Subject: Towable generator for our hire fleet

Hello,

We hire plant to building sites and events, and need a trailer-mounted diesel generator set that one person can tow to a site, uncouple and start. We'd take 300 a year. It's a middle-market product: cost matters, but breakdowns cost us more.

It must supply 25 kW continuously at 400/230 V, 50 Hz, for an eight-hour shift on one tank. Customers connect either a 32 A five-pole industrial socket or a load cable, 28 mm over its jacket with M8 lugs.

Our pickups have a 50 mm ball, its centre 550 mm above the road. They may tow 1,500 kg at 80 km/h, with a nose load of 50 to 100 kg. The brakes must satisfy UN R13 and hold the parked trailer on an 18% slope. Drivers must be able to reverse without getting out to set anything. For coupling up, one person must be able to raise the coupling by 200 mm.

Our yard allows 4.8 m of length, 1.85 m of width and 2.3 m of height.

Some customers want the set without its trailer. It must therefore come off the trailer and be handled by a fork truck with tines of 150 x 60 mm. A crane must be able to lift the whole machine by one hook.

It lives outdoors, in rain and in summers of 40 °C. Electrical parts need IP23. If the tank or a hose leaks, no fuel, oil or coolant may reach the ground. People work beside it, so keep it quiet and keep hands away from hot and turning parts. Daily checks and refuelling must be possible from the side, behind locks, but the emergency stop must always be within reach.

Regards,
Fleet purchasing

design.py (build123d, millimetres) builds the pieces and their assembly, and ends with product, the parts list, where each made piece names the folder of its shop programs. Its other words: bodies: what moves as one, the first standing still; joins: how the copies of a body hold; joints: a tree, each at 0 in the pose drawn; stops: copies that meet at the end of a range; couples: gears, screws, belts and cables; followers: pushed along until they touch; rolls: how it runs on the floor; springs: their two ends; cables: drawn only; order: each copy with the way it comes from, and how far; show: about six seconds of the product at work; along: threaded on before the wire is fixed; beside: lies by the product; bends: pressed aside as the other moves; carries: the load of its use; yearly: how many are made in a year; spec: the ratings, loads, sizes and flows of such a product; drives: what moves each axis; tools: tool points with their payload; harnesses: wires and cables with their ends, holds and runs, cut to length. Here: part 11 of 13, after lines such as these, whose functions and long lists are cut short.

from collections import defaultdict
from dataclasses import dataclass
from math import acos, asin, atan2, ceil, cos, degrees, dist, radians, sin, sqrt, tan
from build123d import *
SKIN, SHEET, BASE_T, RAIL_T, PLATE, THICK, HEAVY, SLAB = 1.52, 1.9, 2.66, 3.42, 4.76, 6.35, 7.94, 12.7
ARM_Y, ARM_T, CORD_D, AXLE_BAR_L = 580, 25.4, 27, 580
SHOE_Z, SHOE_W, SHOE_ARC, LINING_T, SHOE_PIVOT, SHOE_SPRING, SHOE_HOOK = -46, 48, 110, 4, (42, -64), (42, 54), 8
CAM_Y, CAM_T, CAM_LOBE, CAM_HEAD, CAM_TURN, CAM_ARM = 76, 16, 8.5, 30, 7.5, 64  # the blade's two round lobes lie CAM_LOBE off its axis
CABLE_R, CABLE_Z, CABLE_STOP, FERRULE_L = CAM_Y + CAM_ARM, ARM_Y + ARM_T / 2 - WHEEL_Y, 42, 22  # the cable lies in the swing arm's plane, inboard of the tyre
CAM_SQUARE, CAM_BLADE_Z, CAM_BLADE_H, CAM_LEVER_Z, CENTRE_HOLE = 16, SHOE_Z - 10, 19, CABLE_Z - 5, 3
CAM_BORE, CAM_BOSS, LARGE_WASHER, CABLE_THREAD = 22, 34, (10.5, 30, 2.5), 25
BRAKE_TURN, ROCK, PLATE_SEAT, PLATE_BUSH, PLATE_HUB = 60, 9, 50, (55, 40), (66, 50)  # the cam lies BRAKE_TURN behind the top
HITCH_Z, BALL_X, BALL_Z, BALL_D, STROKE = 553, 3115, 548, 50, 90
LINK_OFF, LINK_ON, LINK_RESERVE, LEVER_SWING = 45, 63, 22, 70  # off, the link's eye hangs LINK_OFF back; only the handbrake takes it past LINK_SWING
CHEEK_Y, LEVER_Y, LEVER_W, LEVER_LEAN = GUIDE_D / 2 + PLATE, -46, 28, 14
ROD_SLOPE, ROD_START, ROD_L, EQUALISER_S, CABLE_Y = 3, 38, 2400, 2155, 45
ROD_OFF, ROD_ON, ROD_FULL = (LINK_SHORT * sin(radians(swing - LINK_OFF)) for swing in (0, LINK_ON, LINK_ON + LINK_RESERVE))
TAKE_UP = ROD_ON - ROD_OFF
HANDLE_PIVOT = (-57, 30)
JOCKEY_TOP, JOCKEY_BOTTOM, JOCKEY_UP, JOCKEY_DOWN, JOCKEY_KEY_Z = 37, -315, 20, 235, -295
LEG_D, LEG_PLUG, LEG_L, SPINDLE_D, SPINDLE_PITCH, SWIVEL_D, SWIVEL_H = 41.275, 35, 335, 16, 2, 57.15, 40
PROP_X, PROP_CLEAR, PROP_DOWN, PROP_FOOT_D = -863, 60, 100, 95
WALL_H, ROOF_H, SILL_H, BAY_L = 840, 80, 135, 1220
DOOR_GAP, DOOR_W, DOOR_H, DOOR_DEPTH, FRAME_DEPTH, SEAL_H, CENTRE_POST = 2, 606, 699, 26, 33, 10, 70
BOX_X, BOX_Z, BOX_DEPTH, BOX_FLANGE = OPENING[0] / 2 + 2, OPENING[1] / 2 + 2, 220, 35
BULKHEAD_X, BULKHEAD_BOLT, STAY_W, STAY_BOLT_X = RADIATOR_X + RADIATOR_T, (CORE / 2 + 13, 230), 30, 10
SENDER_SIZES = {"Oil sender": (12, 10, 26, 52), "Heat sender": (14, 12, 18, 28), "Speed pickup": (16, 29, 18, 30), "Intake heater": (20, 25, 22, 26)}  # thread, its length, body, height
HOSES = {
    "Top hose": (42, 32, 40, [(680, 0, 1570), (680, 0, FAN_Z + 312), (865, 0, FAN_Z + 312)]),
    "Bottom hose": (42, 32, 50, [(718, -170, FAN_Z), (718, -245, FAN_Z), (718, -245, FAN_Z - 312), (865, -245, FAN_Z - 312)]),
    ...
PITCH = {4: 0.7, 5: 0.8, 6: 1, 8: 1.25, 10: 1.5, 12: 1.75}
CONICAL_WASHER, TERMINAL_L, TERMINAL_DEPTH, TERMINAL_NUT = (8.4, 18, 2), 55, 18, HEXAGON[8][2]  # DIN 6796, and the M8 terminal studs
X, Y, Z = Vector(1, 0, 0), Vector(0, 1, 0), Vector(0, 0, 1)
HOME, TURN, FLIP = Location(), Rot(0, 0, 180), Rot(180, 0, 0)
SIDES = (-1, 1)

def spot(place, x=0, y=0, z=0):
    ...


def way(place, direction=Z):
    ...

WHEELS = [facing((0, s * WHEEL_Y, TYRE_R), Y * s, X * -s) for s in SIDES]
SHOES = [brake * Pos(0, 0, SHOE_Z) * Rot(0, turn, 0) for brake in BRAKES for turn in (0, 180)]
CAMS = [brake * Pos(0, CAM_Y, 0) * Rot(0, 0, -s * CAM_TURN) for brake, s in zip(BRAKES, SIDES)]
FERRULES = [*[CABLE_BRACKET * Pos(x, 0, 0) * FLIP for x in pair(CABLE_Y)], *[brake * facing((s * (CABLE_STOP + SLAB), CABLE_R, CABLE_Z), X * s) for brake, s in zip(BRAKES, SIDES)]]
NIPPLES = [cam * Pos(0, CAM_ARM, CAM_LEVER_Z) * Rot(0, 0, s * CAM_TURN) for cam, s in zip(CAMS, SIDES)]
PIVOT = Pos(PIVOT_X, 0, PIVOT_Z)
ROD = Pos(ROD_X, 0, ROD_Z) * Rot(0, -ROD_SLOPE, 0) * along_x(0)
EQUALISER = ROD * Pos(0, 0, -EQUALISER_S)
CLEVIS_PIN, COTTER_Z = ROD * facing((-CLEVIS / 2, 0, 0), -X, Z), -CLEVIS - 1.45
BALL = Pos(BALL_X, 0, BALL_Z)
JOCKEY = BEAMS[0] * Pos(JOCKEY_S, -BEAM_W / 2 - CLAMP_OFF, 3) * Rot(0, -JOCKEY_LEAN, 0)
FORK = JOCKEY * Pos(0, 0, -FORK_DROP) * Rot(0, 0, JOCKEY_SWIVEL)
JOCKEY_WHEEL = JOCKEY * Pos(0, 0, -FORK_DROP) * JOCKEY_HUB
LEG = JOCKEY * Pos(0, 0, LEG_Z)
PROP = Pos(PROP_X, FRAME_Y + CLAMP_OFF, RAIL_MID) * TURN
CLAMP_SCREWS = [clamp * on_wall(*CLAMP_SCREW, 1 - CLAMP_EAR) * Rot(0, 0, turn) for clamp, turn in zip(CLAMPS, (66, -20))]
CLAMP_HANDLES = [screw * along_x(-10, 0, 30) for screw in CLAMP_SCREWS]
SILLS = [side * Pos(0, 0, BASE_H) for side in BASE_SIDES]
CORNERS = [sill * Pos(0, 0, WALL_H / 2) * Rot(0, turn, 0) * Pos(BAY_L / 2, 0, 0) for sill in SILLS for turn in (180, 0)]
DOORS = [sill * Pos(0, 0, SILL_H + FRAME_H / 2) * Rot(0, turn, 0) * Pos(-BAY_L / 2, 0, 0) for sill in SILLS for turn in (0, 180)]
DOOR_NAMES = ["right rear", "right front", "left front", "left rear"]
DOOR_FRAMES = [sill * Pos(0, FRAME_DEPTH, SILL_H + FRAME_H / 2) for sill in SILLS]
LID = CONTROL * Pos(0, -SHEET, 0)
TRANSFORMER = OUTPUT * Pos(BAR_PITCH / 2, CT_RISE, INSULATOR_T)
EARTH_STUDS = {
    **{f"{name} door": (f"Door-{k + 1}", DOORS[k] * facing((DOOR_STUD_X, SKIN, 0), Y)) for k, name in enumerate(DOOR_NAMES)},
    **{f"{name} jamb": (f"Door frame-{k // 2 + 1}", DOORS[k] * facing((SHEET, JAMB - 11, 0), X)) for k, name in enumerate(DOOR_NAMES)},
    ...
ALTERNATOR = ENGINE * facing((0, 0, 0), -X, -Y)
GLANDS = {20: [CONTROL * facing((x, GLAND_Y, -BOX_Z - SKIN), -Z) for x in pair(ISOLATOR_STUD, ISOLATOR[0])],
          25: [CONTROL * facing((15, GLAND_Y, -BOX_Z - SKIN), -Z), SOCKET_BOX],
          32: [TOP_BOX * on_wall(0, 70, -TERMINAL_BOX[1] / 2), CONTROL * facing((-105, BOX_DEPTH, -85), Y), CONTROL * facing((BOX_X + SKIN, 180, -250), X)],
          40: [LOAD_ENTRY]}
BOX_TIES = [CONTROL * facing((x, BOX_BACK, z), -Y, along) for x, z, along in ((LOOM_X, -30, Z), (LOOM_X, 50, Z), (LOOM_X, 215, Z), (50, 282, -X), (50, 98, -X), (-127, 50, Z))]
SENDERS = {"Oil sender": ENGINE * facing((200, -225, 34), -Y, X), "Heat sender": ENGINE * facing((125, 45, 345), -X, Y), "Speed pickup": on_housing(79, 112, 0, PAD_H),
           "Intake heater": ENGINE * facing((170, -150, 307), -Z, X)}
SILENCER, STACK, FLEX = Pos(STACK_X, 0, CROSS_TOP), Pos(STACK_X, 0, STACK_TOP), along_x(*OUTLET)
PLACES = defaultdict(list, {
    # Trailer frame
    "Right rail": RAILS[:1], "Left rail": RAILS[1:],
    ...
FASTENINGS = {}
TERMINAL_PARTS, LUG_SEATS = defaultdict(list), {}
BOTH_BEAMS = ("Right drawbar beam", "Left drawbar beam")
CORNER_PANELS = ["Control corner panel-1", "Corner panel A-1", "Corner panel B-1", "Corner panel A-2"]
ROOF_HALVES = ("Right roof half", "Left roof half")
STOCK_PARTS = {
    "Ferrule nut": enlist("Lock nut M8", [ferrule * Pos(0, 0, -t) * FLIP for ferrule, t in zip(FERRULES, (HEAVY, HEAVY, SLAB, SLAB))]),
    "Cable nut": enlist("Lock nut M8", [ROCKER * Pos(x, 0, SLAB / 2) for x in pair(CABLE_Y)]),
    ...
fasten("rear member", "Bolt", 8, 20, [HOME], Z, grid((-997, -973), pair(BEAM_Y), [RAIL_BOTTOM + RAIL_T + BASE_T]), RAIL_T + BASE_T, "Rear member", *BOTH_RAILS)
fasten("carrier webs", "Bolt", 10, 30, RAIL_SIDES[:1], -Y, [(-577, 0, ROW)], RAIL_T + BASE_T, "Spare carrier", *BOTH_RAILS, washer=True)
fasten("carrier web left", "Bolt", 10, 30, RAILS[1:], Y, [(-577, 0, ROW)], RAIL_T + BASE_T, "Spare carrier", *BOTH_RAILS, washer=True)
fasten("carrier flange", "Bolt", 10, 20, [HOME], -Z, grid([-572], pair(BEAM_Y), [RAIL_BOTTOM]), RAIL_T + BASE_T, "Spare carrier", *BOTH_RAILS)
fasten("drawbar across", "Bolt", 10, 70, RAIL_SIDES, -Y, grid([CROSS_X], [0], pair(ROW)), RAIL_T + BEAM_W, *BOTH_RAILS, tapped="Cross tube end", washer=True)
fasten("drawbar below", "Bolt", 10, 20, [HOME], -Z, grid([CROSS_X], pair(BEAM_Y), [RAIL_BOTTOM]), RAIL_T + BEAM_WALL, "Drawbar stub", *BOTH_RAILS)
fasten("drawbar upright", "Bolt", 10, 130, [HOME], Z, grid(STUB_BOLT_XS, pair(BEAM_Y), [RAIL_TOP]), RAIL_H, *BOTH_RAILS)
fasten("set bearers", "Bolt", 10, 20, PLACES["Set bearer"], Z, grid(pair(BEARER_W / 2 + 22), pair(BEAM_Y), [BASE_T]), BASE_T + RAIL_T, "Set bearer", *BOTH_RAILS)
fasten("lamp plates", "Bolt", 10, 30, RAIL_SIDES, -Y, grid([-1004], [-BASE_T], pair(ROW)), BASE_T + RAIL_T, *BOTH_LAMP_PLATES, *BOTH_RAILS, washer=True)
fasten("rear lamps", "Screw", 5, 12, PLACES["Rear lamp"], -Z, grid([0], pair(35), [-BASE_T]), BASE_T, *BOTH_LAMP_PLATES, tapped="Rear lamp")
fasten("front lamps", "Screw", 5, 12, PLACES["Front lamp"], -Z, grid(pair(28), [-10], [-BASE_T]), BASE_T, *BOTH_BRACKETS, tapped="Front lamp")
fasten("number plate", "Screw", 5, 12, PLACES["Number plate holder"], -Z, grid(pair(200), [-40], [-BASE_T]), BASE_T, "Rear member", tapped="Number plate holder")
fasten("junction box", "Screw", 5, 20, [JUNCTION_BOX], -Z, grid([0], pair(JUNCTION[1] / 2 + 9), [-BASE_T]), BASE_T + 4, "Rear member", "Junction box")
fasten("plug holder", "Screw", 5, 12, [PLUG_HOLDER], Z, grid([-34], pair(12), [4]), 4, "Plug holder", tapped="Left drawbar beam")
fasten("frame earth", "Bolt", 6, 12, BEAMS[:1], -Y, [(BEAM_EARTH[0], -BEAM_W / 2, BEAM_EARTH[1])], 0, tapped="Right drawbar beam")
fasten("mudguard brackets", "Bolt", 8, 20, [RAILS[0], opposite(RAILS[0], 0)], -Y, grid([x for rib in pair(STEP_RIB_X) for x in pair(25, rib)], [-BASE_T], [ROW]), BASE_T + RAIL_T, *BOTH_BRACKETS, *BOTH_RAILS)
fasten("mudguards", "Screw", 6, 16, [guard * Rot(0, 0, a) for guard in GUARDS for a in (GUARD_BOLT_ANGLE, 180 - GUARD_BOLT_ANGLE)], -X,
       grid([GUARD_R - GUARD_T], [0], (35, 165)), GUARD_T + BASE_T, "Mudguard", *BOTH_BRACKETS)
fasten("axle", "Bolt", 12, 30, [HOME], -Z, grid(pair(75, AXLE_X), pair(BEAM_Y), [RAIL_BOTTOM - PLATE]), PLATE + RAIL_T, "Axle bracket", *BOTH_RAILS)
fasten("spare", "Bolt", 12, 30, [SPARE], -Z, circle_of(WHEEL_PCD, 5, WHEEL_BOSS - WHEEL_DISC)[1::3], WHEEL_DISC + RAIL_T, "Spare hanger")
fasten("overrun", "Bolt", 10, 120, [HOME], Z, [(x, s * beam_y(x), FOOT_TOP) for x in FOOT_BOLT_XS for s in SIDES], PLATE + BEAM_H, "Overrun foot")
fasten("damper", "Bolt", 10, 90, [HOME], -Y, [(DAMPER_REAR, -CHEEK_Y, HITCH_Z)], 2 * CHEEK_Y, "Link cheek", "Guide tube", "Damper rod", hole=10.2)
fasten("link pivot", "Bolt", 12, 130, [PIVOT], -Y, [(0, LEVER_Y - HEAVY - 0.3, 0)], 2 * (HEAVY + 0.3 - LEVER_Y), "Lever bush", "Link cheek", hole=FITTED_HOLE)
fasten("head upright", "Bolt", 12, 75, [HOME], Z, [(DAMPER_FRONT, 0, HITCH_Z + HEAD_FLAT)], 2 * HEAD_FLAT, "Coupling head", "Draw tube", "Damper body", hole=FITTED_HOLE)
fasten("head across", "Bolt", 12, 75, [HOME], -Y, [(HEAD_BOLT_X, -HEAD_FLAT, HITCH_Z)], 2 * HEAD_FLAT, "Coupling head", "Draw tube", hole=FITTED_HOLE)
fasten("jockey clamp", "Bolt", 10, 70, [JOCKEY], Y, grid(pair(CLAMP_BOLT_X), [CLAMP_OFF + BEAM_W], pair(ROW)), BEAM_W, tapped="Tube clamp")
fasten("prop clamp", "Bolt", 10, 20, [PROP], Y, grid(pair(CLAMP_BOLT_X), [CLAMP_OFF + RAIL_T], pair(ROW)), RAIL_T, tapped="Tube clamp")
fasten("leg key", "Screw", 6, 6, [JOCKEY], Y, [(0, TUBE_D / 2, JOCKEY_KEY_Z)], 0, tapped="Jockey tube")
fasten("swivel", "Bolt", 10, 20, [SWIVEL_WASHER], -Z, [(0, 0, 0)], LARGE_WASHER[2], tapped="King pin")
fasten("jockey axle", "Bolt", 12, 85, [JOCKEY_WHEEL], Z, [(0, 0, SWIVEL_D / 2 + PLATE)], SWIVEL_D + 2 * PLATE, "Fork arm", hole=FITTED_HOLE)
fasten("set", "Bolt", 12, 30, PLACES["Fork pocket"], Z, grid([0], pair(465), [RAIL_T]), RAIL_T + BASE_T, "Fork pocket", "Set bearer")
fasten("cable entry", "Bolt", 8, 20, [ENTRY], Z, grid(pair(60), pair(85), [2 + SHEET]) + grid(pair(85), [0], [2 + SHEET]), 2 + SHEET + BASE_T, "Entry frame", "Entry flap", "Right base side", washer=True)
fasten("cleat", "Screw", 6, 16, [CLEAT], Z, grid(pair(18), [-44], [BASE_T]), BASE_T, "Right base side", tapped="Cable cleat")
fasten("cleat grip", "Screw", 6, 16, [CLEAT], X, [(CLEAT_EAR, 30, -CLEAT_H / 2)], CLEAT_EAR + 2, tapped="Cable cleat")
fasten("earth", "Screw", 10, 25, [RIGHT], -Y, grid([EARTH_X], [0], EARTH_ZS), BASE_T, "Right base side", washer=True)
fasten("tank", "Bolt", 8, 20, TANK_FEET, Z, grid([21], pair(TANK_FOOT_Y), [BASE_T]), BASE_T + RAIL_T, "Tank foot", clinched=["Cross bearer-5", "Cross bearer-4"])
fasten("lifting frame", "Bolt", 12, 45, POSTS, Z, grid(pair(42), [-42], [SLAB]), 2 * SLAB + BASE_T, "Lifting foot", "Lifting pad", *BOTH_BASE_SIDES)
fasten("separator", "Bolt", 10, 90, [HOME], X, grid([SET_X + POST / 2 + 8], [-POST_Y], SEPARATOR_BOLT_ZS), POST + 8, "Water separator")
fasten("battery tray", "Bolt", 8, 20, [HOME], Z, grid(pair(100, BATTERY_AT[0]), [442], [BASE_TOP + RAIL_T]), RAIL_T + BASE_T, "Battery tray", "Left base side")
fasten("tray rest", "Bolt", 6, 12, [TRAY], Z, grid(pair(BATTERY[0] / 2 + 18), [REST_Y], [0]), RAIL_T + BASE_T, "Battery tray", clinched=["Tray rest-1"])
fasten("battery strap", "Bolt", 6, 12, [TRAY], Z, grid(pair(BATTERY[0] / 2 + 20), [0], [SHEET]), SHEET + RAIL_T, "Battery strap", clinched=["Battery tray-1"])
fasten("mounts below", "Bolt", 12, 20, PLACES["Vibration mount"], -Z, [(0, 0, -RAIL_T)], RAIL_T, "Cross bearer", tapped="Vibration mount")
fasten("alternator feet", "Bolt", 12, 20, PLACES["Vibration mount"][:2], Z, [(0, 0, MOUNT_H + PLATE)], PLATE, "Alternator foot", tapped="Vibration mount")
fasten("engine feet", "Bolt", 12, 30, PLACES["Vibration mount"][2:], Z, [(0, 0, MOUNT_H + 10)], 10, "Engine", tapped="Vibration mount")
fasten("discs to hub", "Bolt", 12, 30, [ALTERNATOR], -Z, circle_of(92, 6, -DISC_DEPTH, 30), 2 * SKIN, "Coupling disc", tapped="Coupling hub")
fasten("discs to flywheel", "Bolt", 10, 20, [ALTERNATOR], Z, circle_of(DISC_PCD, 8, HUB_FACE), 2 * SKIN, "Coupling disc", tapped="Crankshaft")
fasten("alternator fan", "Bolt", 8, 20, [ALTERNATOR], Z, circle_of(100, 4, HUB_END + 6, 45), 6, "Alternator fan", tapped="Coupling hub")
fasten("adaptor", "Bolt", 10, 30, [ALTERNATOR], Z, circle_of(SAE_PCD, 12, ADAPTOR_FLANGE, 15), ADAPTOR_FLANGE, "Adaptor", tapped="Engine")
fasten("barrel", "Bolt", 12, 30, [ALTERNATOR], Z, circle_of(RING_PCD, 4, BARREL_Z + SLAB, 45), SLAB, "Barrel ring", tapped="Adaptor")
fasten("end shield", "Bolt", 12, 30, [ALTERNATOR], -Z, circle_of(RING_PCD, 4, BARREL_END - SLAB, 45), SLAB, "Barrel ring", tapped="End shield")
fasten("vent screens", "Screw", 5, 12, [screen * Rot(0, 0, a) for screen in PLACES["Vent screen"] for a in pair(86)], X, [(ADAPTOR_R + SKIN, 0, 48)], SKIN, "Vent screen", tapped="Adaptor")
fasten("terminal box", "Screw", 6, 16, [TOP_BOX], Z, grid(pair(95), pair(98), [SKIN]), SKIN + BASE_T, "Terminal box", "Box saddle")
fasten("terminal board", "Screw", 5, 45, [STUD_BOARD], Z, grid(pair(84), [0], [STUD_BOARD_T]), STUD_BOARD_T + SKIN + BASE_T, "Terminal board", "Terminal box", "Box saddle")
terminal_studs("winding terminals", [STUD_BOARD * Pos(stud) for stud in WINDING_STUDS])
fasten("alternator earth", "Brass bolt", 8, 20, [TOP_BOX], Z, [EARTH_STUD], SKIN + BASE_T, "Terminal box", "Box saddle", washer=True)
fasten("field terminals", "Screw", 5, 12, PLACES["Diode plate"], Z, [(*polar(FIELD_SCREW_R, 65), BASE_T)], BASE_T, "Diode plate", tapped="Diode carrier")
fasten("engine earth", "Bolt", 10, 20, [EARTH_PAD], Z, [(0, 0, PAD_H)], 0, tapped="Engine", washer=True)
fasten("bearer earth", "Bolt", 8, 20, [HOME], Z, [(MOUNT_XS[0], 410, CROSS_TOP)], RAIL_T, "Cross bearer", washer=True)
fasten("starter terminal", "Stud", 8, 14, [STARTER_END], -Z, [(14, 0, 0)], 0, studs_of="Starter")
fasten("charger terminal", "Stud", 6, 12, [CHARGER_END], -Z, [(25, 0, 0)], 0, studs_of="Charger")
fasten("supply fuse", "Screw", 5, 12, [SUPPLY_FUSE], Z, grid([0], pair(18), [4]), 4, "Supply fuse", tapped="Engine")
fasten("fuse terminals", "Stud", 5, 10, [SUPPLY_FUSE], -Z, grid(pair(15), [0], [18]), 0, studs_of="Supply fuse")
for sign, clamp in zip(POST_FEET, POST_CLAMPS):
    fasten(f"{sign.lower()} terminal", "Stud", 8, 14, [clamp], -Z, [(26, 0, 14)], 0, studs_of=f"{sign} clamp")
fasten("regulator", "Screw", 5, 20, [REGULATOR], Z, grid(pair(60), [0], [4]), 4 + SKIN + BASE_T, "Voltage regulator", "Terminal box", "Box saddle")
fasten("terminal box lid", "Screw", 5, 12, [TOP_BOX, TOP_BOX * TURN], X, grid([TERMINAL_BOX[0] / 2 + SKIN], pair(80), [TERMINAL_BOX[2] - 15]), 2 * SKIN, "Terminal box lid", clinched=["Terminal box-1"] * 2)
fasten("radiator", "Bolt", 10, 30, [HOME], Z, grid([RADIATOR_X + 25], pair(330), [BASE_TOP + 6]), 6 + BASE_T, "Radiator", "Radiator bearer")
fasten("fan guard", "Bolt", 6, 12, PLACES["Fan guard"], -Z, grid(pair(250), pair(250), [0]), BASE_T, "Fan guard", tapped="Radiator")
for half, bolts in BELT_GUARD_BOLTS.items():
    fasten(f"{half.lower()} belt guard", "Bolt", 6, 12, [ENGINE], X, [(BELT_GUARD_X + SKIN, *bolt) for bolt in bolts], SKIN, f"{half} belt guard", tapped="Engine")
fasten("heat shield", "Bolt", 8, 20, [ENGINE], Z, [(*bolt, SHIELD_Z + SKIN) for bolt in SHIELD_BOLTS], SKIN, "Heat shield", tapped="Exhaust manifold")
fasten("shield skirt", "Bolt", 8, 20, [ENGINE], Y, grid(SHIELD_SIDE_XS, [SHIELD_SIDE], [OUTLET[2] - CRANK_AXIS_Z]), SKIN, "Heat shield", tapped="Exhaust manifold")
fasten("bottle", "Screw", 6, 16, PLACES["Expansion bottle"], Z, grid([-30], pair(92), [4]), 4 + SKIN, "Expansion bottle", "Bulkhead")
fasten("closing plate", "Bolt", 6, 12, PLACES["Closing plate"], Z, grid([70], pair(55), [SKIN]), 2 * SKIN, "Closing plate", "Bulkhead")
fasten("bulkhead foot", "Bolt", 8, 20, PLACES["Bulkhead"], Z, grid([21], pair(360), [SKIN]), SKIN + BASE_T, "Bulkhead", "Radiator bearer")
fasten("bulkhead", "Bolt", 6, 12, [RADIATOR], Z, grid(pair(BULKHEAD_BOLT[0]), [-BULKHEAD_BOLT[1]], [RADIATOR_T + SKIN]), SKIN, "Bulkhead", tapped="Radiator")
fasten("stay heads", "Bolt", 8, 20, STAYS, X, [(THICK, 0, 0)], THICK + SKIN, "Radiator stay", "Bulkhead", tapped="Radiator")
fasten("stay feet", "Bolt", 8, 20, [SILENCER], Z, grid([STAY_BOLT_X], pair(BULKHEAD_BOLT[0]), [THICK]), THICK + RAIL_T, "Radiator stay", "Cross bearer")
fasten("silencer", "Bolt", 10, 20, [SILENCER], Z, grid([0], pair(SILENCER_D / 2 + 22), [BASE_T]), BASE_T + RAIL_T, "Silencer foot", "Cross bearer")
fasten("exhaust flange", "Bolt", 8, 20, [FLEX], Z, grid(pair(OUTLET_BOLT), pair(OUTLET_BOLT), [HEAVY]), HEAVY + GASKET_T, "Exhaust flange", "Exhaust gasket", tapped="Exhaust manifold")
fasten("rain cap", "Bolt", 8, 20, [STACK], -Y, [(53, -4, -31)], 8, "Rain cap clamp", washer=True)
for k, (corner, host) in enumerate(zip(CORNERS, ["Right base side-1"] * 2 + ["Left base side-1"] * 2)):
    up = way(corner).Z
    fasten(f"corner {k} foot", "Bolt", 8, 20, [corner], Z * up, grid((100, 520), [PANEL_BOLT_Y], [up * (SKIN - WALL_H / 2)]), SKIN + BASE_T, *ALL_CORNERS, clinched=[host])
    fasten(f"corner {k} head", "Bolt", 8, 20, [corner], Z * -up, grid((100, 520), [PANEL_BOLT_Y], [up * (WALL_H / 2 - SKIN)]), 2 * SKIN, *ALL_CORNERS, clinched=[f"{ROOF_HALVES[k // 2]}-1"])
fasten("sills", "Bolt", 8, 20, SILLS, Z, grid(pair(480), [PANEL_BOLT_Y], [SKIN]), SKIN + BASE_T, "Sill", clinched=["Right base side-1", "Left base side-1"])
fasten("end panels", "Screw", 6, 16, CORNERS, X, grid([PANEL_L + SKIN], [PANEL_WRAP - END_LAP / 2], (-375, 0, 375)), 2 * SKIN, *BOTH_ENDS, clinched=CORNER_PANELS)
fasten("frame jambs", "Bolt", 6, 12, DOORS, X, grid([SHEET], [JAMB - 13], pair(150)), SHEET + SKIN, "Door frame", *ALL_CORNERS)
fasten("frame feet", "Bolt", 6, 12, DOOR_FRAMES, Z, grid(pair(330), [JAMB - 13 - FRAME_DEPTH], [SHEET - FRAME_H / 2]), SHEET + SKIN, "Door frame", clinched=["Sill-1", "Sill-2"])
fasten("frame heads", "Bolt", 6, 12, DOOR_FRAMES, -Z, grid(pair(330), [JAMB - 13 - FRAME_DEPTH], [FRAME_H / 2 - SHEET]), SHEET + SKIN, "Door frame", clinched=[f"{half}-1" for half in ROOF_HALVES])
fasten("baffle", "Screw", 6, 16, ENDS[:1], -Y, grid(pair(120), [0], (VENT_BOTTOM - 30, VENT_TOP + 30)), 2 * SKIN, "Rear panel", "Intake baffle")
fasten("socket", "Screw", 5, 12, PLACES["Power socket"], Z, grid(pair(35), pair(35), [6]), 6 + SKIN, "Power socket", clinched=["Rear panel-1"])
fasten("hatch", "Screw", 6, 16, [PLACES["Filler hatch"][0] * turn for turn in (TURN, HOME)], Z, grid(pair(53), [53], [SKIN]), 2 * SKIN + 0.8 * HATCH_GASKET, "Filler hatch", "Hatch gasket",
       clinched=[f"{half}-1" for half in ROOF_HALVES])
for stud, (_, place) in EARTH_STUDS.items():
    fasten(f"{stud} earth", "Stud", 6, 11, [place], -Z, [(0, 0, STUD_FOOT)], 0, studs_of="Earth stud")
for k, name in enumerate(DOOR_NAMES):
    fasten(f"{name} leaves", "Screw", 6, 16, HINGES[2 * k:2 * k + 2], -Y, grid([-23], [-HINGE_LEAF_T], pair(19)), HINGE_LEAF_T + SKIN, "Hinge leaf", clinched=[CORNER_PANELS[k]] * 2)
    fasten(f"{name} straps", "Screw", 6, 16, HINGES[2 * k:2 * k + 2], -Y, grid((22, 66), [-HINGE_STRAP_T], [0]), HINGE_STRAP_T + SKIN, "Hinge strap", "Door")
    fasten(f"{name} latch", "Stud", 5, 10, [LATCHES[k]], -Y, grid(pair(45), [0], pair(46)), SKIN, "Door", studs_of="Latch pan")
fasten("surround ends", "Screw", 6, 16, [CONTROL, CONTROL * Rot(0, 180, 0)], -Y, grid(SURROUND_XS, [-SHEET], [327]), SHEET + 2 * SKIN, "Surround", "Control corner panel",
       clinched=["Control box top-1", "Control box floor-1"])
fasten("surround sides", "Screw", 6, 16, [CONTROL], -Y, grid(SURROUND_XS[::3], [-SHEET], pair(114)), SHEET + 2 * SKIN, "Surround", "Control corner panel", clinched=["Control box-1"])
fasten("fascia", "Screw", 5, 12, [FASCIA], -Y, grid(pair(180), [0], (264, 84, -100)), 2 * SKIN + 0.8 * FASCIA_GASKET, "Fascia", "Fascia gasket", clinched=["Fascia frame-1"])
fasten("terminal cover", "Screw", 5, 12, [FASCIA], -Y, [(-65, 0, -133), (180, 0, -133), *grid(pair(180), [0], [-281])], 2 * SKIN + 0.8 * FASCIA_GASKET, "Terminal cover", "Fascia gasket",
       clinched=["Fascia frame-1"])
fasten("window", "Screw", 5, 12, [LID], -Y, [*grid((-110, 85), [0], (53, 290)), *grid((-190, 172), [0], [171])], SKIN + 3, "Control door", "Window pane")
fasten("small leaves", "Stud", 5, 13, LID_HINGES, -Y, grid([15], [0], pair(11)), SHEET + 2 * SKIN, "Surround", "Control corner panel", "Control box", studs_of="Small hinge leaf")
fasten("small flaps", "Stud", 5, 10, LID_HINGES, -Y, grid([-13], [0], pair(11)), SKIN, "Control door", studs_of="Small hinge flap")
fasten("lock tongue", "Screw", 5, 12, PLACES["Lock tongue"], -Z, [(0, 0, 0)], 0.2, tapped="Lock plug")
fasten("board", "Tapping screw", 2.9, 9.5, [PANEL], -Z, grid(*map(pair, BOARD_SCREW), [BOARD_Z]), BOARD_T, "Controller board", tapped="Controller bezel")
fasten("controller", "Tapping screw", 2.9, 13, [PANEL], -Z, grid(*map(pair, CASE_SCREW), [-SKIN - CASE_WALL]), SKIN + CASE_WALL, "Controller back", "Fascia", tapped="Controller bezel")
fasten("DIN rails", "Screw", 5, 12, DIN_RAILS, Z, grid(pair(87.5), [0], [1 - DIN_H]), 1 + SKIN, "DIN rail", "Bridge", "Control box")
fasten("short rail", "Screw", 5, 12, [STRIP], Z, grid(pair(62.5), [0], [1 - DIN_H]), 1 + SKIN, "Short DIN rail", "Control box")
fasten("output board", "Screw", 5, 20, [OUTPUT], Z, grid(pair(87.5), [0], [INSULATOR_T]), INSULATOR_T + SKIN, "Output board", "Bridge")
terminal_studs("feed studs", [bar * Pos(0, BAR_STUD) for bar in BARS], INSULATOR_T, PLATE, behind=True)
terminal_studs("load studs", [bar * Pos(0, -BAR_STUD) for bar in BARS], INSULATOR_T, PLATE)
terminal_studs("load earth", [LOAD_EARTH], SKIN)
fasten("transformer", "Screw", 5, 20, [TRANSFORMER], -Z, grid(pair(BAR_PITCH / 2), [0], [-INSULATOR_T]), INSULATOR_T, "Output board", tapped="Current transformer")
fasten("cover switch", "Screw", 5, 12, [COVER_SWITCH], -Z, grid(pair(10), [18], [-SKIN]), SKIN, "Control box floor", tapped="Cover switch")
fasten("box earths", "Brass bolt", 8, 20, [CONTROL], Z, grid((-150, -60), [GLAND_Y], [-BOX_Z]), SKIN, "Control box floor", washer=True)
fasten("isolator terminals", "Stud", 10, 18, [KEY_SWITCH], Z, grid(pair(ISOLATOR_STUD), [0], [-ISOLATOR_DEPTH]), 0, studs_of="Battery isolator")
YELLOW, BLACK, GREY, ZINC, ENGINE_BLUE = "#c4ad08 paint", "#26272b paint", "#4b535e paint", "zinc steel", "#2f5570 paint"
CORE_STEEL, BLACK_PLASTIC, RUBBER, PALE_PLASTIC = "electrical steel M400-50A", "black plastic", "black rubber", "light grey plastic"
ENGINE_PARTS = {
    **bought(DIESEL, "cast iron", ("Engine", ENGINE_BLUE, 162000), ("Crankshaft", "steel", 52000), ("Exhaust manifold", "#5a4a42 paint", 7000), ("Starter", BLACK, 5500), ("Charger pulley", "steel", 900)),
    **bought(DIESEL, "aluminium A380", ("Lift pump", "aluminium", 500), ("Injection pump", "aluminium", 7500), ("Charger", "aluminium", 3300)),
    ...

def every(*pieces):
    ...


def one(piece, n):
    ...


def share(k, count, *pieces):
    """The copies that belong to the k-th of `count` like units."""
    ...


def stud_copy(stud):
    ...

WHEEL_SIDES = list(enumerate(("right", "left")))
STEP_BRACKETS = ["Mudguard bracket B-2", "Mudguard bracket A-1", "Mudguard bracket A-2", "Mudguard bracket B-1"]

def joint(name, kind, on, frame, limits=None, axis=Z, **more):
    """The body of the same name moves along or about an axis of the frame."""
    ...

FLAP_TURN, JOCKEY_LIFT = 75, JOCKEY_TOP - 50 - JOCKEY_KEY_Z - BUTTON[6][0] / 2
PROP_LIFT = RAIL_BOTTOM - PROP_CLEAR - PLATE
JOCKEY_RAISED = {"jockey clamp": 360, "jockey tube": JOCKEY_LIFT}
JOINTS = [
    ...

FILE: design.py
    # The wheels turn only with the brake off
    *[joint(f"{side} wheel", "hinge", f"{side} arm", Pos(WHEELS[k].position), axis=Y) for k, side in WHEEL_SIDES],
    *[joint(f"{side} backplate", "hinge", f"{side} arm", Pos(spot(PLACES["Plate bush"][k], z=PLATE_BUSH[1] / 2)), [0, ROCK], Y) for k, side in WHEEL_SIDES],
    *[joint(f"{side} cam", "hinge", f"{side} backplate", Pos(CAMS[k].position), [0, CAM_TURN], Y) for k, side in WHEEL_SIDES],
    *[joint(f"shoe {k + 1}", "hinge", f"{WHEEL_SIDES[k // 2][1]} backplate", shoe * Pos(*SHOE_PIVOT), [0, 1]) for k, shoe in enumerate(SHOES)],
    joint("handbrake", "hinge", "frame", PIVOT, [-LINK_RESERVE, LEVER_SWING], Y),
    joint("overrun", "slide", "frame", PLACES["Draw tube"][0], [0, STROKE], -Z, after={"handbrake": LEVER_SWING}, holds_by=["Damper body-1", "Damper rod-1"]),
    joint("coupling", "hinge", "overrun", BALL * Pos(HANDLE_PIVOT[0], 0, HANDLE_PIVOT[1]), [0, 35], Y, holds_by=["Coupling head-1", "Coupling handle-1"]),
    joint("brake link", "hinge", "frame", PIVOT, [-LINK_RESERVE, LINK_ON], Y),
    joint("brake rod", "slide", "frame", ROD, [-TAKE_UP, ceil(ROD_FULL - ROD_ON)]),  # its front end also rises and falls a little with the link's eye
    joint("equaliser", "slide", "frame", EQUALISER, [-TAKE_UP, 0]),  # at 0 the linings lie on the drums and the cables hold it; it also rocks on the rod
    joint("clevis pin", "hinge", "brake rod", CLEVIS_PIN),
    *[joint(name, "screw", "frame", screw, [0, 360], pitch=PITCH[12]) for name, screw in zip(("jockey clamp", "prop clamp"), CLAMP_SCREWS)],
    joint("jockey tube", "slide", "frame", JOCKEY, [0, JOCKEY_LIFT], after={"jockey clamp": 360}, holds_by=["Tube clamp-1", "Jockey tube-1"]),
    joint("jockey crank", "hinge", "jockey tube", JOCKEY, [-JOCKEY_UP * 360 / SPINDLE_PITCH, JOCKEY_DOWN * 360 / SPINDLE_PITCH], after=JOCKEY_RAISED),
    joint("jockey leg", "slide", "jockey tube", LEG, [-JOCKEY_UP, JOCKEY_DOWN], -Z),
    joint("jockey fork", "hinge", "jockey leg", FORK, after={**JOCKEY_RAISED, "jockey tube": 50}, holds_by="hand"),
    joint("jockey wheel", "hinge", "jockey fork", JOCKEY_WHEEL),
    joint("prop", "slide", "frame", PROP, [-PROP_CLEAR, PROP_LIFT], after={"prop clamp": 360}, holds_by=["Tube clamp-2", "Prop tube-1"]),
]


# How screws and nuts get past what stands over them, from their seats outward; y counts toward the middle
PAST_FRAME = [(0, -60, 0), (-40, 0, 75), (0, -170, 0)]  # from the control box's lower right corner to its upper opening
OFF_WALL = [(60, 0, 0), (0, -230, 0)]  # from the control box's left wall out through its front
SCREW_WAYS = {"rear member": [(80, 80, 0)], "number plate": [(140, 0, 0)], "engine feet": [(0, -110, 20)], "sills": [(0, 160, 0)], "mounts below": [(0, 0, -70), (100, 0, 0)], "frame heads": [(0, 0, -60)],
              "tank": [(0, 0, 300)], "stay feet": [(0, 0, 100), (200, 0, 0)], "box earths": [(0, 0, 15), (0, -230, 0)],
              "lower belt guard": [(0, 0, 400)], "short rail": PAST_FRAME, "corner 0 foot": [(0, 150, 60), (-650, 0, 0)],
              **dict.fromkeys(("prop clamp", "frame jambs", "frame feet", "corner 0 head", "corner 3 head"), [(0, 110, 0)]),
              **dict.fromkeys(("corner 1 head", "corner 2 head"), [(0, 110, 0), (-200, 0, -60)])}
NUT_WAYS = {"spare": [(0, 0, 20), (60, 0, 0), (0, 0, 80), (280, 0, 0)], "battery tray": [(-260, 0, 0), (0, 80, 0)], **dict.fromkeys(("silencer", "stay feet"), [(0, 0, -60), (100, 0, 0)]), "DIN rails": [(0, 0, 40)], "output board": [(0, 0, -65)],
            **dict.fromkeys(("carrier webs", "carrier web left", "carrier flange", "lamp plates", "axle"), [(80, 80, 0)]),
            **dict.fromkeys(("set bearers", "mudguard brackets"), [(0, 95, 0)]), "lifting frame": [(0, 70, 0), (0, 25, 40), (0, 0, 100)], "bulkhead foot": [(-180, 0, 0), (0, 0, 150)],
            "bearer earth": [(0, 0, -70), (120, 0, 0), (0, 0, 250)], "regulator": [(-25, 0, 0), (0, -160, 0)], **dict.fromkeys(("upper box earth", "lower box earth"), OFF_WALL)}
ONE_BY_ONE = {"barrel", "adaptor", "end shield", "terminal box", "terminal board", "regulator", "DIN rails", "corner 1 head", "corner 2 head", "lower belt guard"}


def put(copies, direction=None, travel=60, **more):
    copies = [copies] if isinstance(copies, str) else copies
    return {"put": copies, **({"from": list(direction), "travel": travel} if direction is not None else {}), **more}


def moved_in(copies, *moves, **more):
    return put(copies, path=[list(move) for move in moves], **more)


def group(name, *steps):
    return {"group": name, "steps": list(steps)}


def by_way(copies, frames, travel, onward=(), singly=False):
    """One step for all the copies that come the same way."""
    ways = defaultdict(list)
    for copy, frame in zip(copies, frames):
        inward = -1 if frame.position.Y > 0 else 1
        ways[singly and copy, tuple(round(travel * v, 4) + 0 for v in way(frame)), *((x, inward * y, z) for x, y, z in onward)].append(copy)
    return [moved_in(alike, *moves) for (_, *moves), alike in ways.items()]


def screwed(*keys):
    return [step for key in keys for f in [FASTENINGS[key]] for step in (
        *by_way(f.washers, f.heads, 4), *by_way(f.screws, f.heads, f.length + 1, SCREW_WAYS.get(key, ()), key in ONE_BY_ONE),
        *by_way([] if f.clinched else f.nuts, f.heads, f.grip - f.length - 1, NUT_WAYS.get(key, ()), key in ONE_BY_ONE))]


def clinched(host):
    nuts = [(nut, head) for f in FASTENINGS.values() for nut, head, carrier in zip(f.nuts, f.heads, f.clinched) if carrier == host]
    return by_way(*zip(*nuts), -4)


def studded(*hosts, then=()):
    """The earth studs of these copies, and then their nuts."""
    studs = {stud: place for stud, (host, place) in EARTH_STUDS.items() if host in hosts}
    return [*[moved_in(stud_copy(stud), way(place) * 30, *then) for stud, place in studs.items()], *screwed(*[f"{stud} earth" for stud in studs])]


def each(piece, direction, travel=60):
    """The copies of a piece in turn, each from that side of its own frame."""
    return [put(copy, way(place, direction), travel) for copy, place in zip(every(piece), PLACES[piece])]


def ferrule_steps(n):
    return [put(f"Cable ferrule-{n}", way(FERRULES[n - 1]), 20), put(one("Ferrule nut", n), -way(FERRULES[n - 1]), 14)]


def plugged(*numbers):
    return [each("Drain plug", Z, 20)[n - 1] for n in numbers]


def terminal_steps(key):
    return [step for copies, frames in TERMINAL_PARTS[key] for step in by_way(copies, frames, TERMINAL_L - TERMINAL_DEPTH + 1)]


def gland_steps(d, n, *onward):
    return [put(f"Cable gland M{d}-{n}", way(GLANDS[d][n - 1])), moved_in(f"Panel nut M{d}-{n}", way(GLANDS[d][n - 1]) * -12, *onward)]


def arm_steps(k, side):
    out, n = way(WHEELS[k]), k + 1
    return [
        *[group(f"shoe {s}", put(f"Shoe web-{s}"), put(f"Shoe tip-{s}", way(SHOES[s - 1], -X)), put(f"Shoe table-{s}", way(SHOES[s - 1], X)),
                put(f"Brake lining-{s}", way(SHOES[s - 1], X))) for s in (2 * n - 1, 2 * n)],
        group(f"{side} drum", put(f"Brake drum-{n}"), put(share(k, 2, "Bearing 30207 inner ring", "Bearing 30207 outer ring"), -out), put(share(k, 2, "Bearing 30206 inner ring", "Bearing 30206 outer ring"), out),
              put(f"Hub seal-{n}", -out)),
        group(f"{side} backplate", put(f"Backplate-{n}"), put(f"Plate hub-{n}", -out), put(f"Adjuster block-{n}", out), *each("Adjuster screw", Z, 16)[2 * k:2 * n],
              put(share(k, 2, "Anchor pin", "Cam boss"), out, 100), put(f"Plate bush-{n}", -out)),
        group(f"{side} arm", put(f"Swing arm-{n}"), put(f"Torsion bar-{n}", -out), put(f"Stub axle-{n}", out), put(f"Plate stop-{n}", out), each("Plate spring", Z, 40)[k],
              moved_in(f"@{side} backplate", out * 180, turn={"at": list(WHEELS[k].position), "axis": [0, 1, 0], "angle": ROCK - 0.5}), put(f"Circlip-{n}", out, 100), *ferrule_steps(n + 2),
              put(f"Brake cam-{n}", out, 120), put(f"Cam lever-{n}", -out, 25), put(one("Cam washer", n), -out, 20), put(one("Cam nut", n), -out, 16),
              put(f"Cable nipple-{n}", out, 20), put(one("Nipple nut", n), -out, 12),
              *[put(f"@shoe {s}", out, 100) for s in (2 * n - 1, 2 * n)], put(share(k, 2, "Shoe nut", "Shoe spring"), out),
              put(f"@{side} drum", out, 110), put(f"Hub nut-{n}", out), put(f"Hub pin-{n}", Z, 40), put(f"Hub cap-{n}", out)),
    ]


def door_steps(k, name):
    out = way(DOORS[k], -Y)
    return [
        group(f"{name} door", put(f"Door-{k + 1}"), *studded(f"Door-{k + 1}"), put(f"Door lining-{k + 1}", -out),
              moved_in(share(k, 4, "Latch pan", "Latch paddle", "Latch bolt", "Latch barrel"), out * 25, way(DOORS[k], -X) * 40, out * 40),
              *screwed(f"{name} latch"), *[put(share(h, 8, "Hinge leaf", "Hinge strap"), out) for h in (2 * k, 2 * k + 1)], *screwed(f"{name} straps")),
        moved_in(f"@{name} door", way(DOORS[k], -X) * 15, out * 80, turn={"at": list(spot(DOORS[k], (BAY_L - CENTRE_POST) / 2, FRAME_DEPTH + SHEET)), "axis": list(way(DOORS[k])), "angle": 4}),
        *screwed(f"{name} leaves"),
    ]


UP, INWARD = way(JOCKEY), way(JOCKEY, Y)
TRAILER_ORDER = [
    group("drawbar", put("Nose plate-1"), *each(BOTH_BEAMS[0], -X), *each(BOTH_BEAMS[1], -X), *each("Drawbar stub", -X), *each("Chain eye", -Y, 30), *each("Crush tube", Z)[:-len(every("Post sleeve"))],
          put(every("Long crush tube"), Z, 110)),
    group("cross tube", put("Cross tube-1"), *each("Cross tube end", Z), put("Rod guide-1", X)),
    group("spare carrier", put("Spare carrier-1"), put("Spare hanger-1", -Z)),
    *[step for k, side in WHEEL_SIDES for step in arm_steps(k, side)],
    group("axle", put("Axle tube-1"), *each("Axle bracket", -Y, 100), put("Cable bracket-1", X), *ferrule_steps(1), *ferrule_steps(2),
          put(every("Rubber cord"), Y, 2 * ARM_Y), *[put(f"@{side} arm", way(WHEELS[k]), AXLE_BAR_L) for k, side in WHEEL_SIDES]),
    group("draw tube", put("Draw tube-1"), put("Push collar-1", -X)),
    group("brake link", put("Brake link-1"), put("Link hub-1", Y), put("Pivot sleeve-1", Y, 70)),
    group("handbrake", put("Lever pin-1"), put("Handbrake lever-1", -Y, 100), put("Lever arm-1", Y, 100), *each("Spring post", Z, 20), put("Lever bush-1", Y, 30), put("Lever bush-2", -Y, 30)),
    group("guide tube", put("Guide tube-1"), put("Stop sleeve-1", X, 220)),
    group("overrun", put("Overrun foot-1"), put(every("Link cheek"), Z, 100), put("@guide tube", Z), put("Overrun hood-1", Z, 90), put("Lever guard-1", Z), put(every("Spring lug"), -Z),
          put(every("Grease nipple"), Z), put("Guide bush-1", -X, 180), put("Guide bush-2", X), put(every("Bush pin"), Z),
          put("@draw tube", -X, 570), put(every("Damper body", "Damper rod"), -X, 520), *screwed("damper"),
          put("Tube plug-1", -X, 20), put("Gaiter-1", X, 200), put(every("Coupling head", "Coupling handle", "Coupling sleeve"), X, 100), *screwed("head upright", "head across"),
          put("@brake link", -Z, 140), moved_in("@handbrake", way(Rot(0, -LEVER_LEAN, 0)) * -120, Z * -340), *screwed("link pivot"),
          put("Handbrake grip-1", in_place="threaded"), put("Handbrake spring-1", -Y, 30), put("Handbrake spring-2", Y, 30), put("Link spring-1", -Z, 100)),
    *[group(f"clamp screw {n}", put(f"Clamp screw-{n}"), put(f"Clamp handle-{n}", way(CLAMP_HANDLES[n - 1])), put(f"Clamp grip-{n}", way(CLAMP_HANDLES[n - 1])),
            each("Crank pin", Z, 25)[n]) for n in (1, 2)],
    group("jockey crank", put("Crank hub-1"), put("Jockey crank-1", UP), put("Crank knob-1", UP), each("Crank pin", Z, 25)[3]),
    group("jockey wheel", put(every("Jockey rim", "Jockey tyre")), *each("Axle sleeve", Z)),
    group("jockey fork", put("Swivel boss-1"), put("Fork arm-1", way(JOCKEY_WHEEL)), put("Fork arm-2", -way(JOCKEY_WHEEL)), put("@jockey wheel", way(FORK, X), 140), *screwed("jockey axle")),

    group("jockey leg", put("Jockey leg-1"), put("Jockey nut-1", UP), put("King pin-1", -UP), put("Jockey spindle-1", UP, 290),
          put(every("Thrust bearing shaft ring", "Thrust bearing housing ring"), UP)),
    group("jockey", put("Jockey tube-1"), put("Tube cap-1", UP), put("Tube clamp-1", -UP, 380), put("@jockey leg", -UP, 400), *screwed("leg key"), put("@jockey crank", UP),
          put("Crank pin-1", way(PLACES["Crank pin"][0]), 25), put("@jockey fork", -UP), put(every("Swivel washer"), -UP), *screwed("swivel"), put("@clamp screw 1", -INWARD)),
    group("prop", put("Prop tube-1"), put("Prop foot-1", -Z), put("Tube clamp-2", Z, 200), put("Tube cap-2", Z), put("@clamp screw 2", Y)),
    group("brake rod", put("Brake rod-1"), *[put(copy, -way(ROD), 330) for copy in (one("Rod nut", 1), one("Rod washer", 1), "Equaliser-1", "Spring seat-1", "Rod spring-1", "Spring seat-2", one("Rod nut", 3))],
          put(every("Cable stud"), -way(ROD)), put(every("Cable nut"), way(ROD))),
    put("@drawbar"), put("@cross tube", Z, 200), put("Right rail-1", -Y, 80), put("Rear member-1", Y, 80), put("@spare carrier", Y, 80), put("Left rail-1", Y, 80),
    *[moved_in(nut, X * -100, Y * -80 * s) for nut, s in zip(FASTENINGS["drawbar below"].nuts, SIDES)], put(FASTENINGS["drawbar below"].screws, -Z, 25),
    *screwed("drawbar across", "drawbar upright", "rear member", "carrier webs", "carrier web left", "carrier flange"),
    put(every("Set bearer"), Z), *screwed("set bearers"), put("@overrun", Z, 200), *screwed("overrun"),
    put("Clevis-1", -way(ROD)), moved_in("Clevis pin-1", Y * -25, (60, 0, -20)), *each("Clevis cotter", Z, 20), put(one("Rod nut", 2), -Z, 120),
    put("@brake rod", -way(ROD), ROD_L / 2), moved_in("@axle", way(ROD) * -70, Z * -150), *screwed("axle"),
    put("@jockey", -INWARD), *screwed("jockey clamp"), put("@prop", Y), *screwed("prop clamp"),
    *[put(length, in_place="threaded") for length in every("Safety chain", "Short chain")], put("Breakaway hook-1", -Y),
    put("Right lamp plate-1", -Y), put("Left lamp plate-1", Y), *screwed("lamp plates"), put(every("Rear lamp"), -X), *screwed("rear lamps"),
    *each("Lead clip", Z, 12), *each("Lamp lead clip", Z, 12), *each("Frame grommet", Z, 10),
    put("Junction box-1", X, 140), *screwed("junction box"), put("Number plate holder-1", -X), *screwed("number plate"),
    *each("Plug holder", Z), *screwed("plug holder", "frame earth"), *each("Lighting plug", Z, 40), *[put(tie, in_place="tied") for tie in every("Beam tie")],
    *[group(f"step {n}", put(bracket), put(f"Step gusset-{n}", -Z, 100)) for n, bracket in enumerate(STEP_BRACKETS, 1)],
    *[put(f"@step {k + 1}", Y * SIDES[k // 2]) for k in range(4)], *screwed("mudguard brackets"), put(every("Front lamp"), X), *screwed("front lamps"),
    *each("Mudguard", Z, 260), *screwed("mudguards"),
    *[step for k, side in WHEEL_SIDES for step in (put(share(k, 3, "Rim", "Tyre", "Tyre valve"), way(WHEELS[k]), 240), put(share(k, 2, "Wheel bolt"), way(WHEELS[k]), 25))],
    put(share(2, 3, "Rim", "Tyre", "Tyre valve"), -Z, 100), *screwed("spare"), put("Wheel chock-1", X, 100),
]
POWER_ORDER = [
    *[group(name, put(host), *clinched(host)) for name, host in (("rear tank bearer", "Cross bearer-4"), ("front tank bearer", "Cross bearer-5"), ("tray rest", "Tray rest-1"),
                                                                    ("left base side", "Left base side-1"))],
    group("base", put("Right base side-1"), *clinched("Right base side-1"), put("Base floor-1", Y, 100), *each("Bearer knee", Y, 100),
          put(every("Radiator bearer", "Cross bearer")[:4], Y, 100), put("@rear tank bearer", Y, 100), put("@front tank bearer", Y, 100),
          put("@left base side", Y, 100), *each("Base gusset", Y, 100), *each("Lifting pad", Y, 100),
          *each("Base end", -Y, 80), *each("Drain boss", Z)[2:], put(every("Fork pocket"), -Z), *studded("Right base side-1", "Left base side-1", "Base end-1"), *plugged(3, 4),
          put(every("Drain port"), -Y), put(every("Drain nut"), Y), *plugged(1, 2), put("Entry flap-1", -Y), put("Entry frame-1", -Y),
          *screwed("cable entry", "earth", "bearer earth"), put("Entry trim-1", in_place="threaded"), put("Cable cleat-1", Y), *screwed("cleat", "cleat grip"),
          *each("Heavy tie saddle", Z, 12), *each("Side marker", Z), put(every("Rear reflector"), -X)),
    group("tank", put("Tank shell-1"), put(every("Tank end", "Tank baffle"), Z, 220), put("Tank lid-1", Z), *each("Tank foot", X), put(every("Filler neck", "Stand pipe"), Z, 240),
          *each("Drain boss", Z)[:2], *plugged(5, 6), put("@tray rest", Z), put(every("Filler cap", "Fuel gauge"), Z, 260)),
    group("caged core", put("Rotor core-1"), put(every("Cage bar"), X, 230), put("Cage plate-1", X), put("Cage plate-2", -X)),
    group("rotor", put("Rotor shaft-1"), put("Alternator fan-1", X, 120), put("Shaft key-1", way(ALTERNATOR, X), 20), put("Coupling hub-1", X, 80), *screwed("alternator fan"),
          put("@caged core", -X, 430), *[put(coil, in_place="wound") for coil in every("Field coil")], put("Coupling disc-2", X), put("Coupling disc-1", X), *screwed("discs to hub"),
          put("Diode carrier-1", -X, 160), *each("Core pin", Z, 25)[4:], put(every("Diode plate"), -X, 160), put(every("Forward diode", "Reverse diode"), -X), *screwed("field terminals"),
          put("Exciter rotor core-1", -X, 90), put("Exciter rotor winding-1", in_place="wound"),
          put(every("Bearing 6309 inner ring", "Bearing 6309 outer ring"), -X)),
    group("wound stator", put("Stator core-1"), put("Stator winding-1", in_place="wound")),
    group("stator", put("Barrel-1"), put("Barrel ring-1", X), put("Barrel ring-2", -X), put("Alternator foot-1", -Z, 100), put("Box saddle-1", Z), put("@wound stator", -X, 380), *each("Core pin", Z, 25)[:2],
          put("Adaptor-1", X), *screwed("barrel"), put("Terminal box-1", Z), *clinched("Terminal box-1"), *screwed("terminal box"), put(every("Terminal board", "Voltage regulator"), Z, 120),
          *screwed("terminal board", "regulator", "alternator earth"), *terminal_steps("winding terminals"), *terminal_steps("winding terminals tops"),
          put("Lead bush-1", Z, 130), *gland_steps(32, 1), *each("Tie saddle", Z, 12)[len(BOX_TIES):]),
    group("exciter field", put("Exciter stator core-1"), *[put(coil, in_place="wound") for coil in every("Exciter coil")]),
    group("end shield", put("End shield-1"), put("@exciter field", X, 100), *each("Core pin", Z, 25)[2:4]),
    group("power unit", put(every(*ENGINE_PARTS)),
          *[step for name in SENDERS for step in each(name, Z, SENDER_SIZES[name][1] + 1)], put("Supply fuse-1", Y),
          *screwed("supply fuse", "fuse terminals", "starter terminal", "charger terminal", "engine earth"),
          put("Lower belt guard-1", -Z, 240), *screwed("lower belt guard"), put("Fan belt-1", in_place="wound"), put("Upper belt guard-1", Z, 300), *screwed("upper belt guard"),
          put("@rotor", -X, 80), *screwed("discs to flywheel"), put("@stator", -X, 640), *screwed("adaptor"), put("@end shield", -X, 130), *screwed("end shield"),
          *each("Vent screen", X, 200), *screwed("vent screens")),
    group("heat break", put("Stack sleeve-1"), put("Sleeve lid-1", Z)),
    group("tail pipe", put("Tail pipe-1"), put("Silencer top-1", Z, 340), put("@heat break", Z, 180), put("Silencer baffle-2", -Z, 320), put("Silencer baffle-1", -Z, 150)),
    group("exhaust", put("Silencer foot-1"), put("Condensate boss-1", -Z), put("Silencer shell-1", Z), put("@tail pipe", Z, 700),
          put("Exhaust pipe-1", Y), put("Bellows collar-1", -X), put("Exhaust bellows-1", -X), put("Exhaust flange-1", -X), *plugged(7)),
    group("lifting frame", put("Lifting beam-1"), put(every("Lifting post"), -Z), put(every("Post sleeve"), X), put(every("Lifting foot"), -Z), put("Lifting eye-1", Z)),
    put("@base", Z, 300), *screwed("set"), put(every("Vibration mount"), Z), *screwed("mounts below"), put("@tank", Z, 350), *screwed("tank"),
    group("battery tray", put("Battery tray-1"), *clinched("Battery tray-1")), put("@battery tray", Z, 100), *screwed("battery tray", "tray rest"),
    put("@power unit", Z, 300), *screwed("alternator feet", "engine feet"),
    moved_in("Radiator-1", X * 120, Z * 800), *screwed("radiator"), put("Fan guard-1", Z, 560), *screwed("fan guard"),
    put("@exhaust", Z, 700), put("Exhaust gasket-1", Z, 120), *screwed("silencer", "exhaust flange"), put("Bulkhead-1", -Y, 1000), *screwed("bulkhead foot", "bulkhead"),
    *[moved_in(stay, (-110, 0, 10), Z * 1000, turn={"at": list(spot(SILENCER, STAY_BOLT_X + 15)), "axis": [0, 1, 0], "angle": 13}) for stay in every("Radiator stay")],
    *screwed("stay heads", "stay feet"),
    put("Closing plate-1", Y, 120), *screwed("closing plate"), put("Expansion bottle-1", -Y, 150), *screwed("bottle"),
    put("Exhaust lagging-1", in_place="wound"), *[put(clip, in_place="opened") for clip in every("Lagging clip")],
    moved_in("Battery-1", Z * 40, (-30, 0, 40), Y * 300), put("Battery strap-1", Z, 220), *screwed("battery strap"),
    put("@lifting frame", Z, 900), *screwed("lifting frame"), put(every("Plus clamp", "Minus clamp"), Z), *screwed("plus terminal", "minus terminal"),
    put("Water separator-1", Z, 300), *screwed("separator"),
    *each("Hose clip 42", Z, 25), *each("Hose clip 18", Z, 115), *each("Hose clip 16", Z, 25), *[put(f"{hose}-1", in_place="threaded") for hose in HOSES],
    put("Heat shield-1", Z, 300), *screwed("heat shield", "shield skirt"),
]
CANOPY_ORDER = [
    group("control box", put("Control box-1"), *clinched("Control box-1"), put(every("Bridge"), -Y, 230), put("Fascia frame-1", -Y, 90), *clinched("Fascia frame-1"), put("Control box top-1", Z), put("Control box floor-1", -Z),
          *clinched("Control box top-1"), *clinched("Control box floor-1"), *studded("Control box-1", then=OFF_WALL), put("Spreader box-1", -Z),
          moved_in("Cover switch-1", Y * 6, Z * 60, Y * -110), *screwed("cover switch"),
          *each("Tie saddle", Z, 12)[:len(BOX_TIES)],
          *[step for gland in ((20, 1, Z * 40, Y * -230), (20, 2), (25, 1), (32, 2, (0, -230, 30)), (32, 3, (-60, 0, 30), Y * -220), (40, 1, Z * 110, Y * -130)) for step in gland_steps(*gland)],
          put("DIN rail-1", -Y, 120), moved_in("DIN rail-2", Y * -60, X * 20, Y * -170), moved_in("Short DIN rail-1", *PAST_FRAME), *screwed("DIN rails", "short rail", "box earths"),
          moved_in("Terminal strip-1", *PAST_FRAME), put(every("Main breaker", "Breaker toggle"), -Y, 120),
          *[put(copy, -Y, 230) for copy in every("Residual current device", "Socket breaker", "Sensing fuses", "Control fuse", "Relay block")]),
    group("output board", put("Output board-1"), *terminal_steps("feed studs"), *terminal_steps("load studs"), put(every("Output bar"), -Y),
          *terminal_steps("feed studs tops"), *terminal_steps("load studs tops"), put("Current transformer-1", -Y), *screwed("transformer")),
    group("controller board", put("Controller board-1"), put("Display-1", -Y)),
    group("fascia", put("Fascia-1"), put(every("Stop pocket", "Blanking plate"), -Y), *studded("Fascia-1"), put("Controller bezel-1", -Y), put("Keypad-1", Y), put("@controller board", Y), *screwed("board"),
          put("Controller back-1", Y), *screwed("controller"), put(every("Signal lamp"), -Y), put(every("Stop switch", "Stop button"), -Y, 100), put("Panel nut M22-1", Y)),
    group("terminal cover", put("Terminal cover-1"), put("Grommet cup-1", Y), *studded("Terminal cover-1"), put("Grommet-1", -Y)),
    group("control door", put("Control door-1"), *studded("Control door-1"), put("Window pane-1", Y), *screwed("window"), put("Door pull-1", -Y), put(every("Lock body", "Lock plug"), -Y), put("Panel nut M16-1", Y),
          put("Lock tongue-1", Y), *screwed("lock tongue"), *[put(share(h, 2, "Small hinge leaf", "Small hinge flap"), -Y) for h in range(2)], *screwed("small flaps")),
    group("isolator", put("Battery isolator-1"), *screwed("isolator terminals")),
    group("control corner", put("Control corner panel-1"), *clinched("Control corner panel-1"), put("@control box", Y, 100), put("Surround-1", -Y), *screwed("surround ends", "surround sides"),
          moved_in("@output board", Z * -50, Y * -150, turn={"at": list(spot(TRANSFORMER, z=20)), "axis": [-1, 0, 0], "angle": 50}), *screwed("output board"),
          *terminal_steps("load earth"), *terminal_steps("load earth tops"),
          moved_in("@isolator", Y * 12, Z * 60, Y * -140), put("Isolator ring-1", -Y), put("Fascia gasket-1", -Y)),
    *[group(f"corner {n}", put(CORNER_PANELS[n]), *clinched(CORNER_PANELS[n]), put(f"Panel lining-{n}", way(CORNERS[n], Y), 120)) for n in (1, 2, 3)],
    group("intake baffle", put("Intake baffle-1"), put("Baffle lining-1", -X, 200)),
    group("rear panel", put("Rear panel-1"), put(share(0, 2, "Louvre"), X), put("Louvre screen-1", X), *clinched("Rear panel-1"), put("Socket box-1", X), *studded("Rear panel-1"),
          *gland_steps(25, 2, X * -100), put("@intake baffle", X), *screwed("baffle"), put(every("Power socket", "Socket lid"), -X), *screwed("socket")),
    group("front panel", put("Front panel-1"), put(share(1, 2, "Louvre"), -X), put("Louvre screen-2", -X)),
    *[group(f"door frame {k + 1}", put(f"Door frame-{k + 1}"), put(f"Centre post-{k + 1}", way(frame, Y)), *studded(f"Door frame-{k + 1}"),
            put(share(k, 2, "Door seal"), way(frame, -Y))) for k, frame in enumerate(DOOR_FRAMES)],
    *[group(f"sill {n}", put(f"Sill-{n}"), *clinched(f"Sill-{n}"), put(f"Sill lining-{n}", way(SILLS[n - 1], Y), 80)) for n in (1, 2)],
    *[group(half.lower(), put(f"{half}-1"), *clinched(f"{half}-1")) for half in ROOF_HALVES],
    group("roof", put("@right roof half"), put("@left roof half", Y), put(every("Roof corner"), -Z, 100), put(every("Roof rib"), -Z, 100), put("Roof lining-1", -Z, 100)),
    put("@control corner", Z, 900), *[put(f"@corner {n}", way(CORNERS[n], -Y), 130) for n in (1, 2, 3)], *screwed(*[f"corner {k} foot" for k in range(4)]),
    put("Terminal box lid-1", Z), *screwed("terminal box lid"), put("@terminal cover", -Y, 110), *screwed("terminal cover"), put("Isolator key-1", -Y), put("@fascia", -Y, 110), *screwed("fascia"),
    moved_in("@control door", X * 14, Y * -60, turn={"at": list(spot(LID, -BOX_X, 19)), "axis": [0, 0, -1], "angle": 3}), *screwed("small leaves"),
    *[put(f"@sill {k + 1}", way(sill, -Y), 80) for k, sill in enumerate(SILLS)], *screwed("sills"),
    *[put(f"@door frame {k + 1}", way(frame, -Y), 80) for k, frame in enumerate(DOOR_FRAMES)], *screwed("frame jambs", "frame feet"),
    put("@roof", Z, 240), *screwed(*[f"corner {k} head" for k in range(4)], "frame heads"), put(every("Stack collar", "Eye gasket", "Hatch gasket"), Z, 160),
    put("Filler hatch-1", Z), *screwed("hatch"),
    put("@rear panel", -X, 220), put("@front panel", X), *screwed("end panels"),
    put(every("Rain cap clamp", "Rain flap"), Z), *screwed("rain cap"), *[step for k, name in enumerate(DOOR_NAMES) for step in door_steps(k, name)],
]


def held(body, place, direction, *point):
    return [body, list(spot(place, *point)), list(way(place, direction))]


def brake_cable(k, side):
    """The wire from the equaliser to the cam's lever, and its sheath from ferrule to ferrule."""
    s, arm = SIDES[k], f"{side} arm"
    sheath = [held("frame", FERRULES[k], Z, 0, 0, FERRULE_L), held("frame", HOME, Y * s - X, -100, s * 160, 250), held("frame", HOME, Y * s, -210, s * 420, 225),
              held(arm, FERRULES[k + 2], -Z, 0, 0, FERRULE_L)]
    wire = [held("equaliser", PLACES["Cable stud"][k], -Z, 0, 0, -FERRULE_L), held("frame", FERRULES[k], Z, 0, 0, -CABLE_THREAD), *sheath, held(arm, FERRULES[k + 2], -Z, 0, 0, -CABLE_THREAD),
            held(f"{side} cam", NIPPLES[k], X * s, 0, 0, CABLE_Z - CAM_LEVER_Z)]
    return [{"d": 3, "finish": ZINC, "through": wire}, {"d": 8, "finish": RUBBER, "through": sheath}]


def end(copy, by, place, out=Z, at=(0, 0, 0), **more):
    """Where a wire ends: a point of the frame, and the way that it leaves; `row` is in that frame too."""
    turned = {key: list(way(place, value)) if key == "row" else value for key, value in more.items()}
    return {"on": copy, "by": by, "at": list(spot(place, *at)), "out": list(way(place, out)), **turned}


def lug(fastening, k, out):
    """A ring terminal under the k-th head of a fastening, or under its nut on a stud."""
    f = FASTENINGS[fastening]
    axis = way(f.heads[k]) * (-1 if f.studs_of else 1)
    return end(f"{f.studs_of}-1" if f.studs_of else f.screws[k], f"ring M{f.d}", Pos(f.heads[k].position), axis.cross(Vector(out)).cross(axis).normalized(), row=axis)


def stud_lug(key, k, out):
    """A ring terminal between the nuts of the k-th terminal stud."""
    stud, seat = LUG_SEATS[key][k]
    return end(stud, "ring M8", Pos(seat.position), Vector(out).normalized(), row=way(seat))


def earth_lug(stud, out):
    return {**lug(f"{stud} earth", 0, out), "on": stud_copy(stud)}


def strap(name, after, first, second, *run):
    """A flexible earth lead that hangs between two studs."""
    return {"name": name, "after": after, "ends": {"a": first, "b": second}, "runs": [["a", *run, "b"]], "wires": [["PE", "a.1", "b.1", "6 mm2 green-yellow flex", 0]]}


def lug_behind(fastening, k, out):
    """The same under the nut of a through bolt."""
    f = FASTENINGS[fastening]
    return end(f.screws[k], f"ring M{f.d}", Pos(spot(f.heads[k], z=-f.grip)), out, row=-way(f.heads[k]))
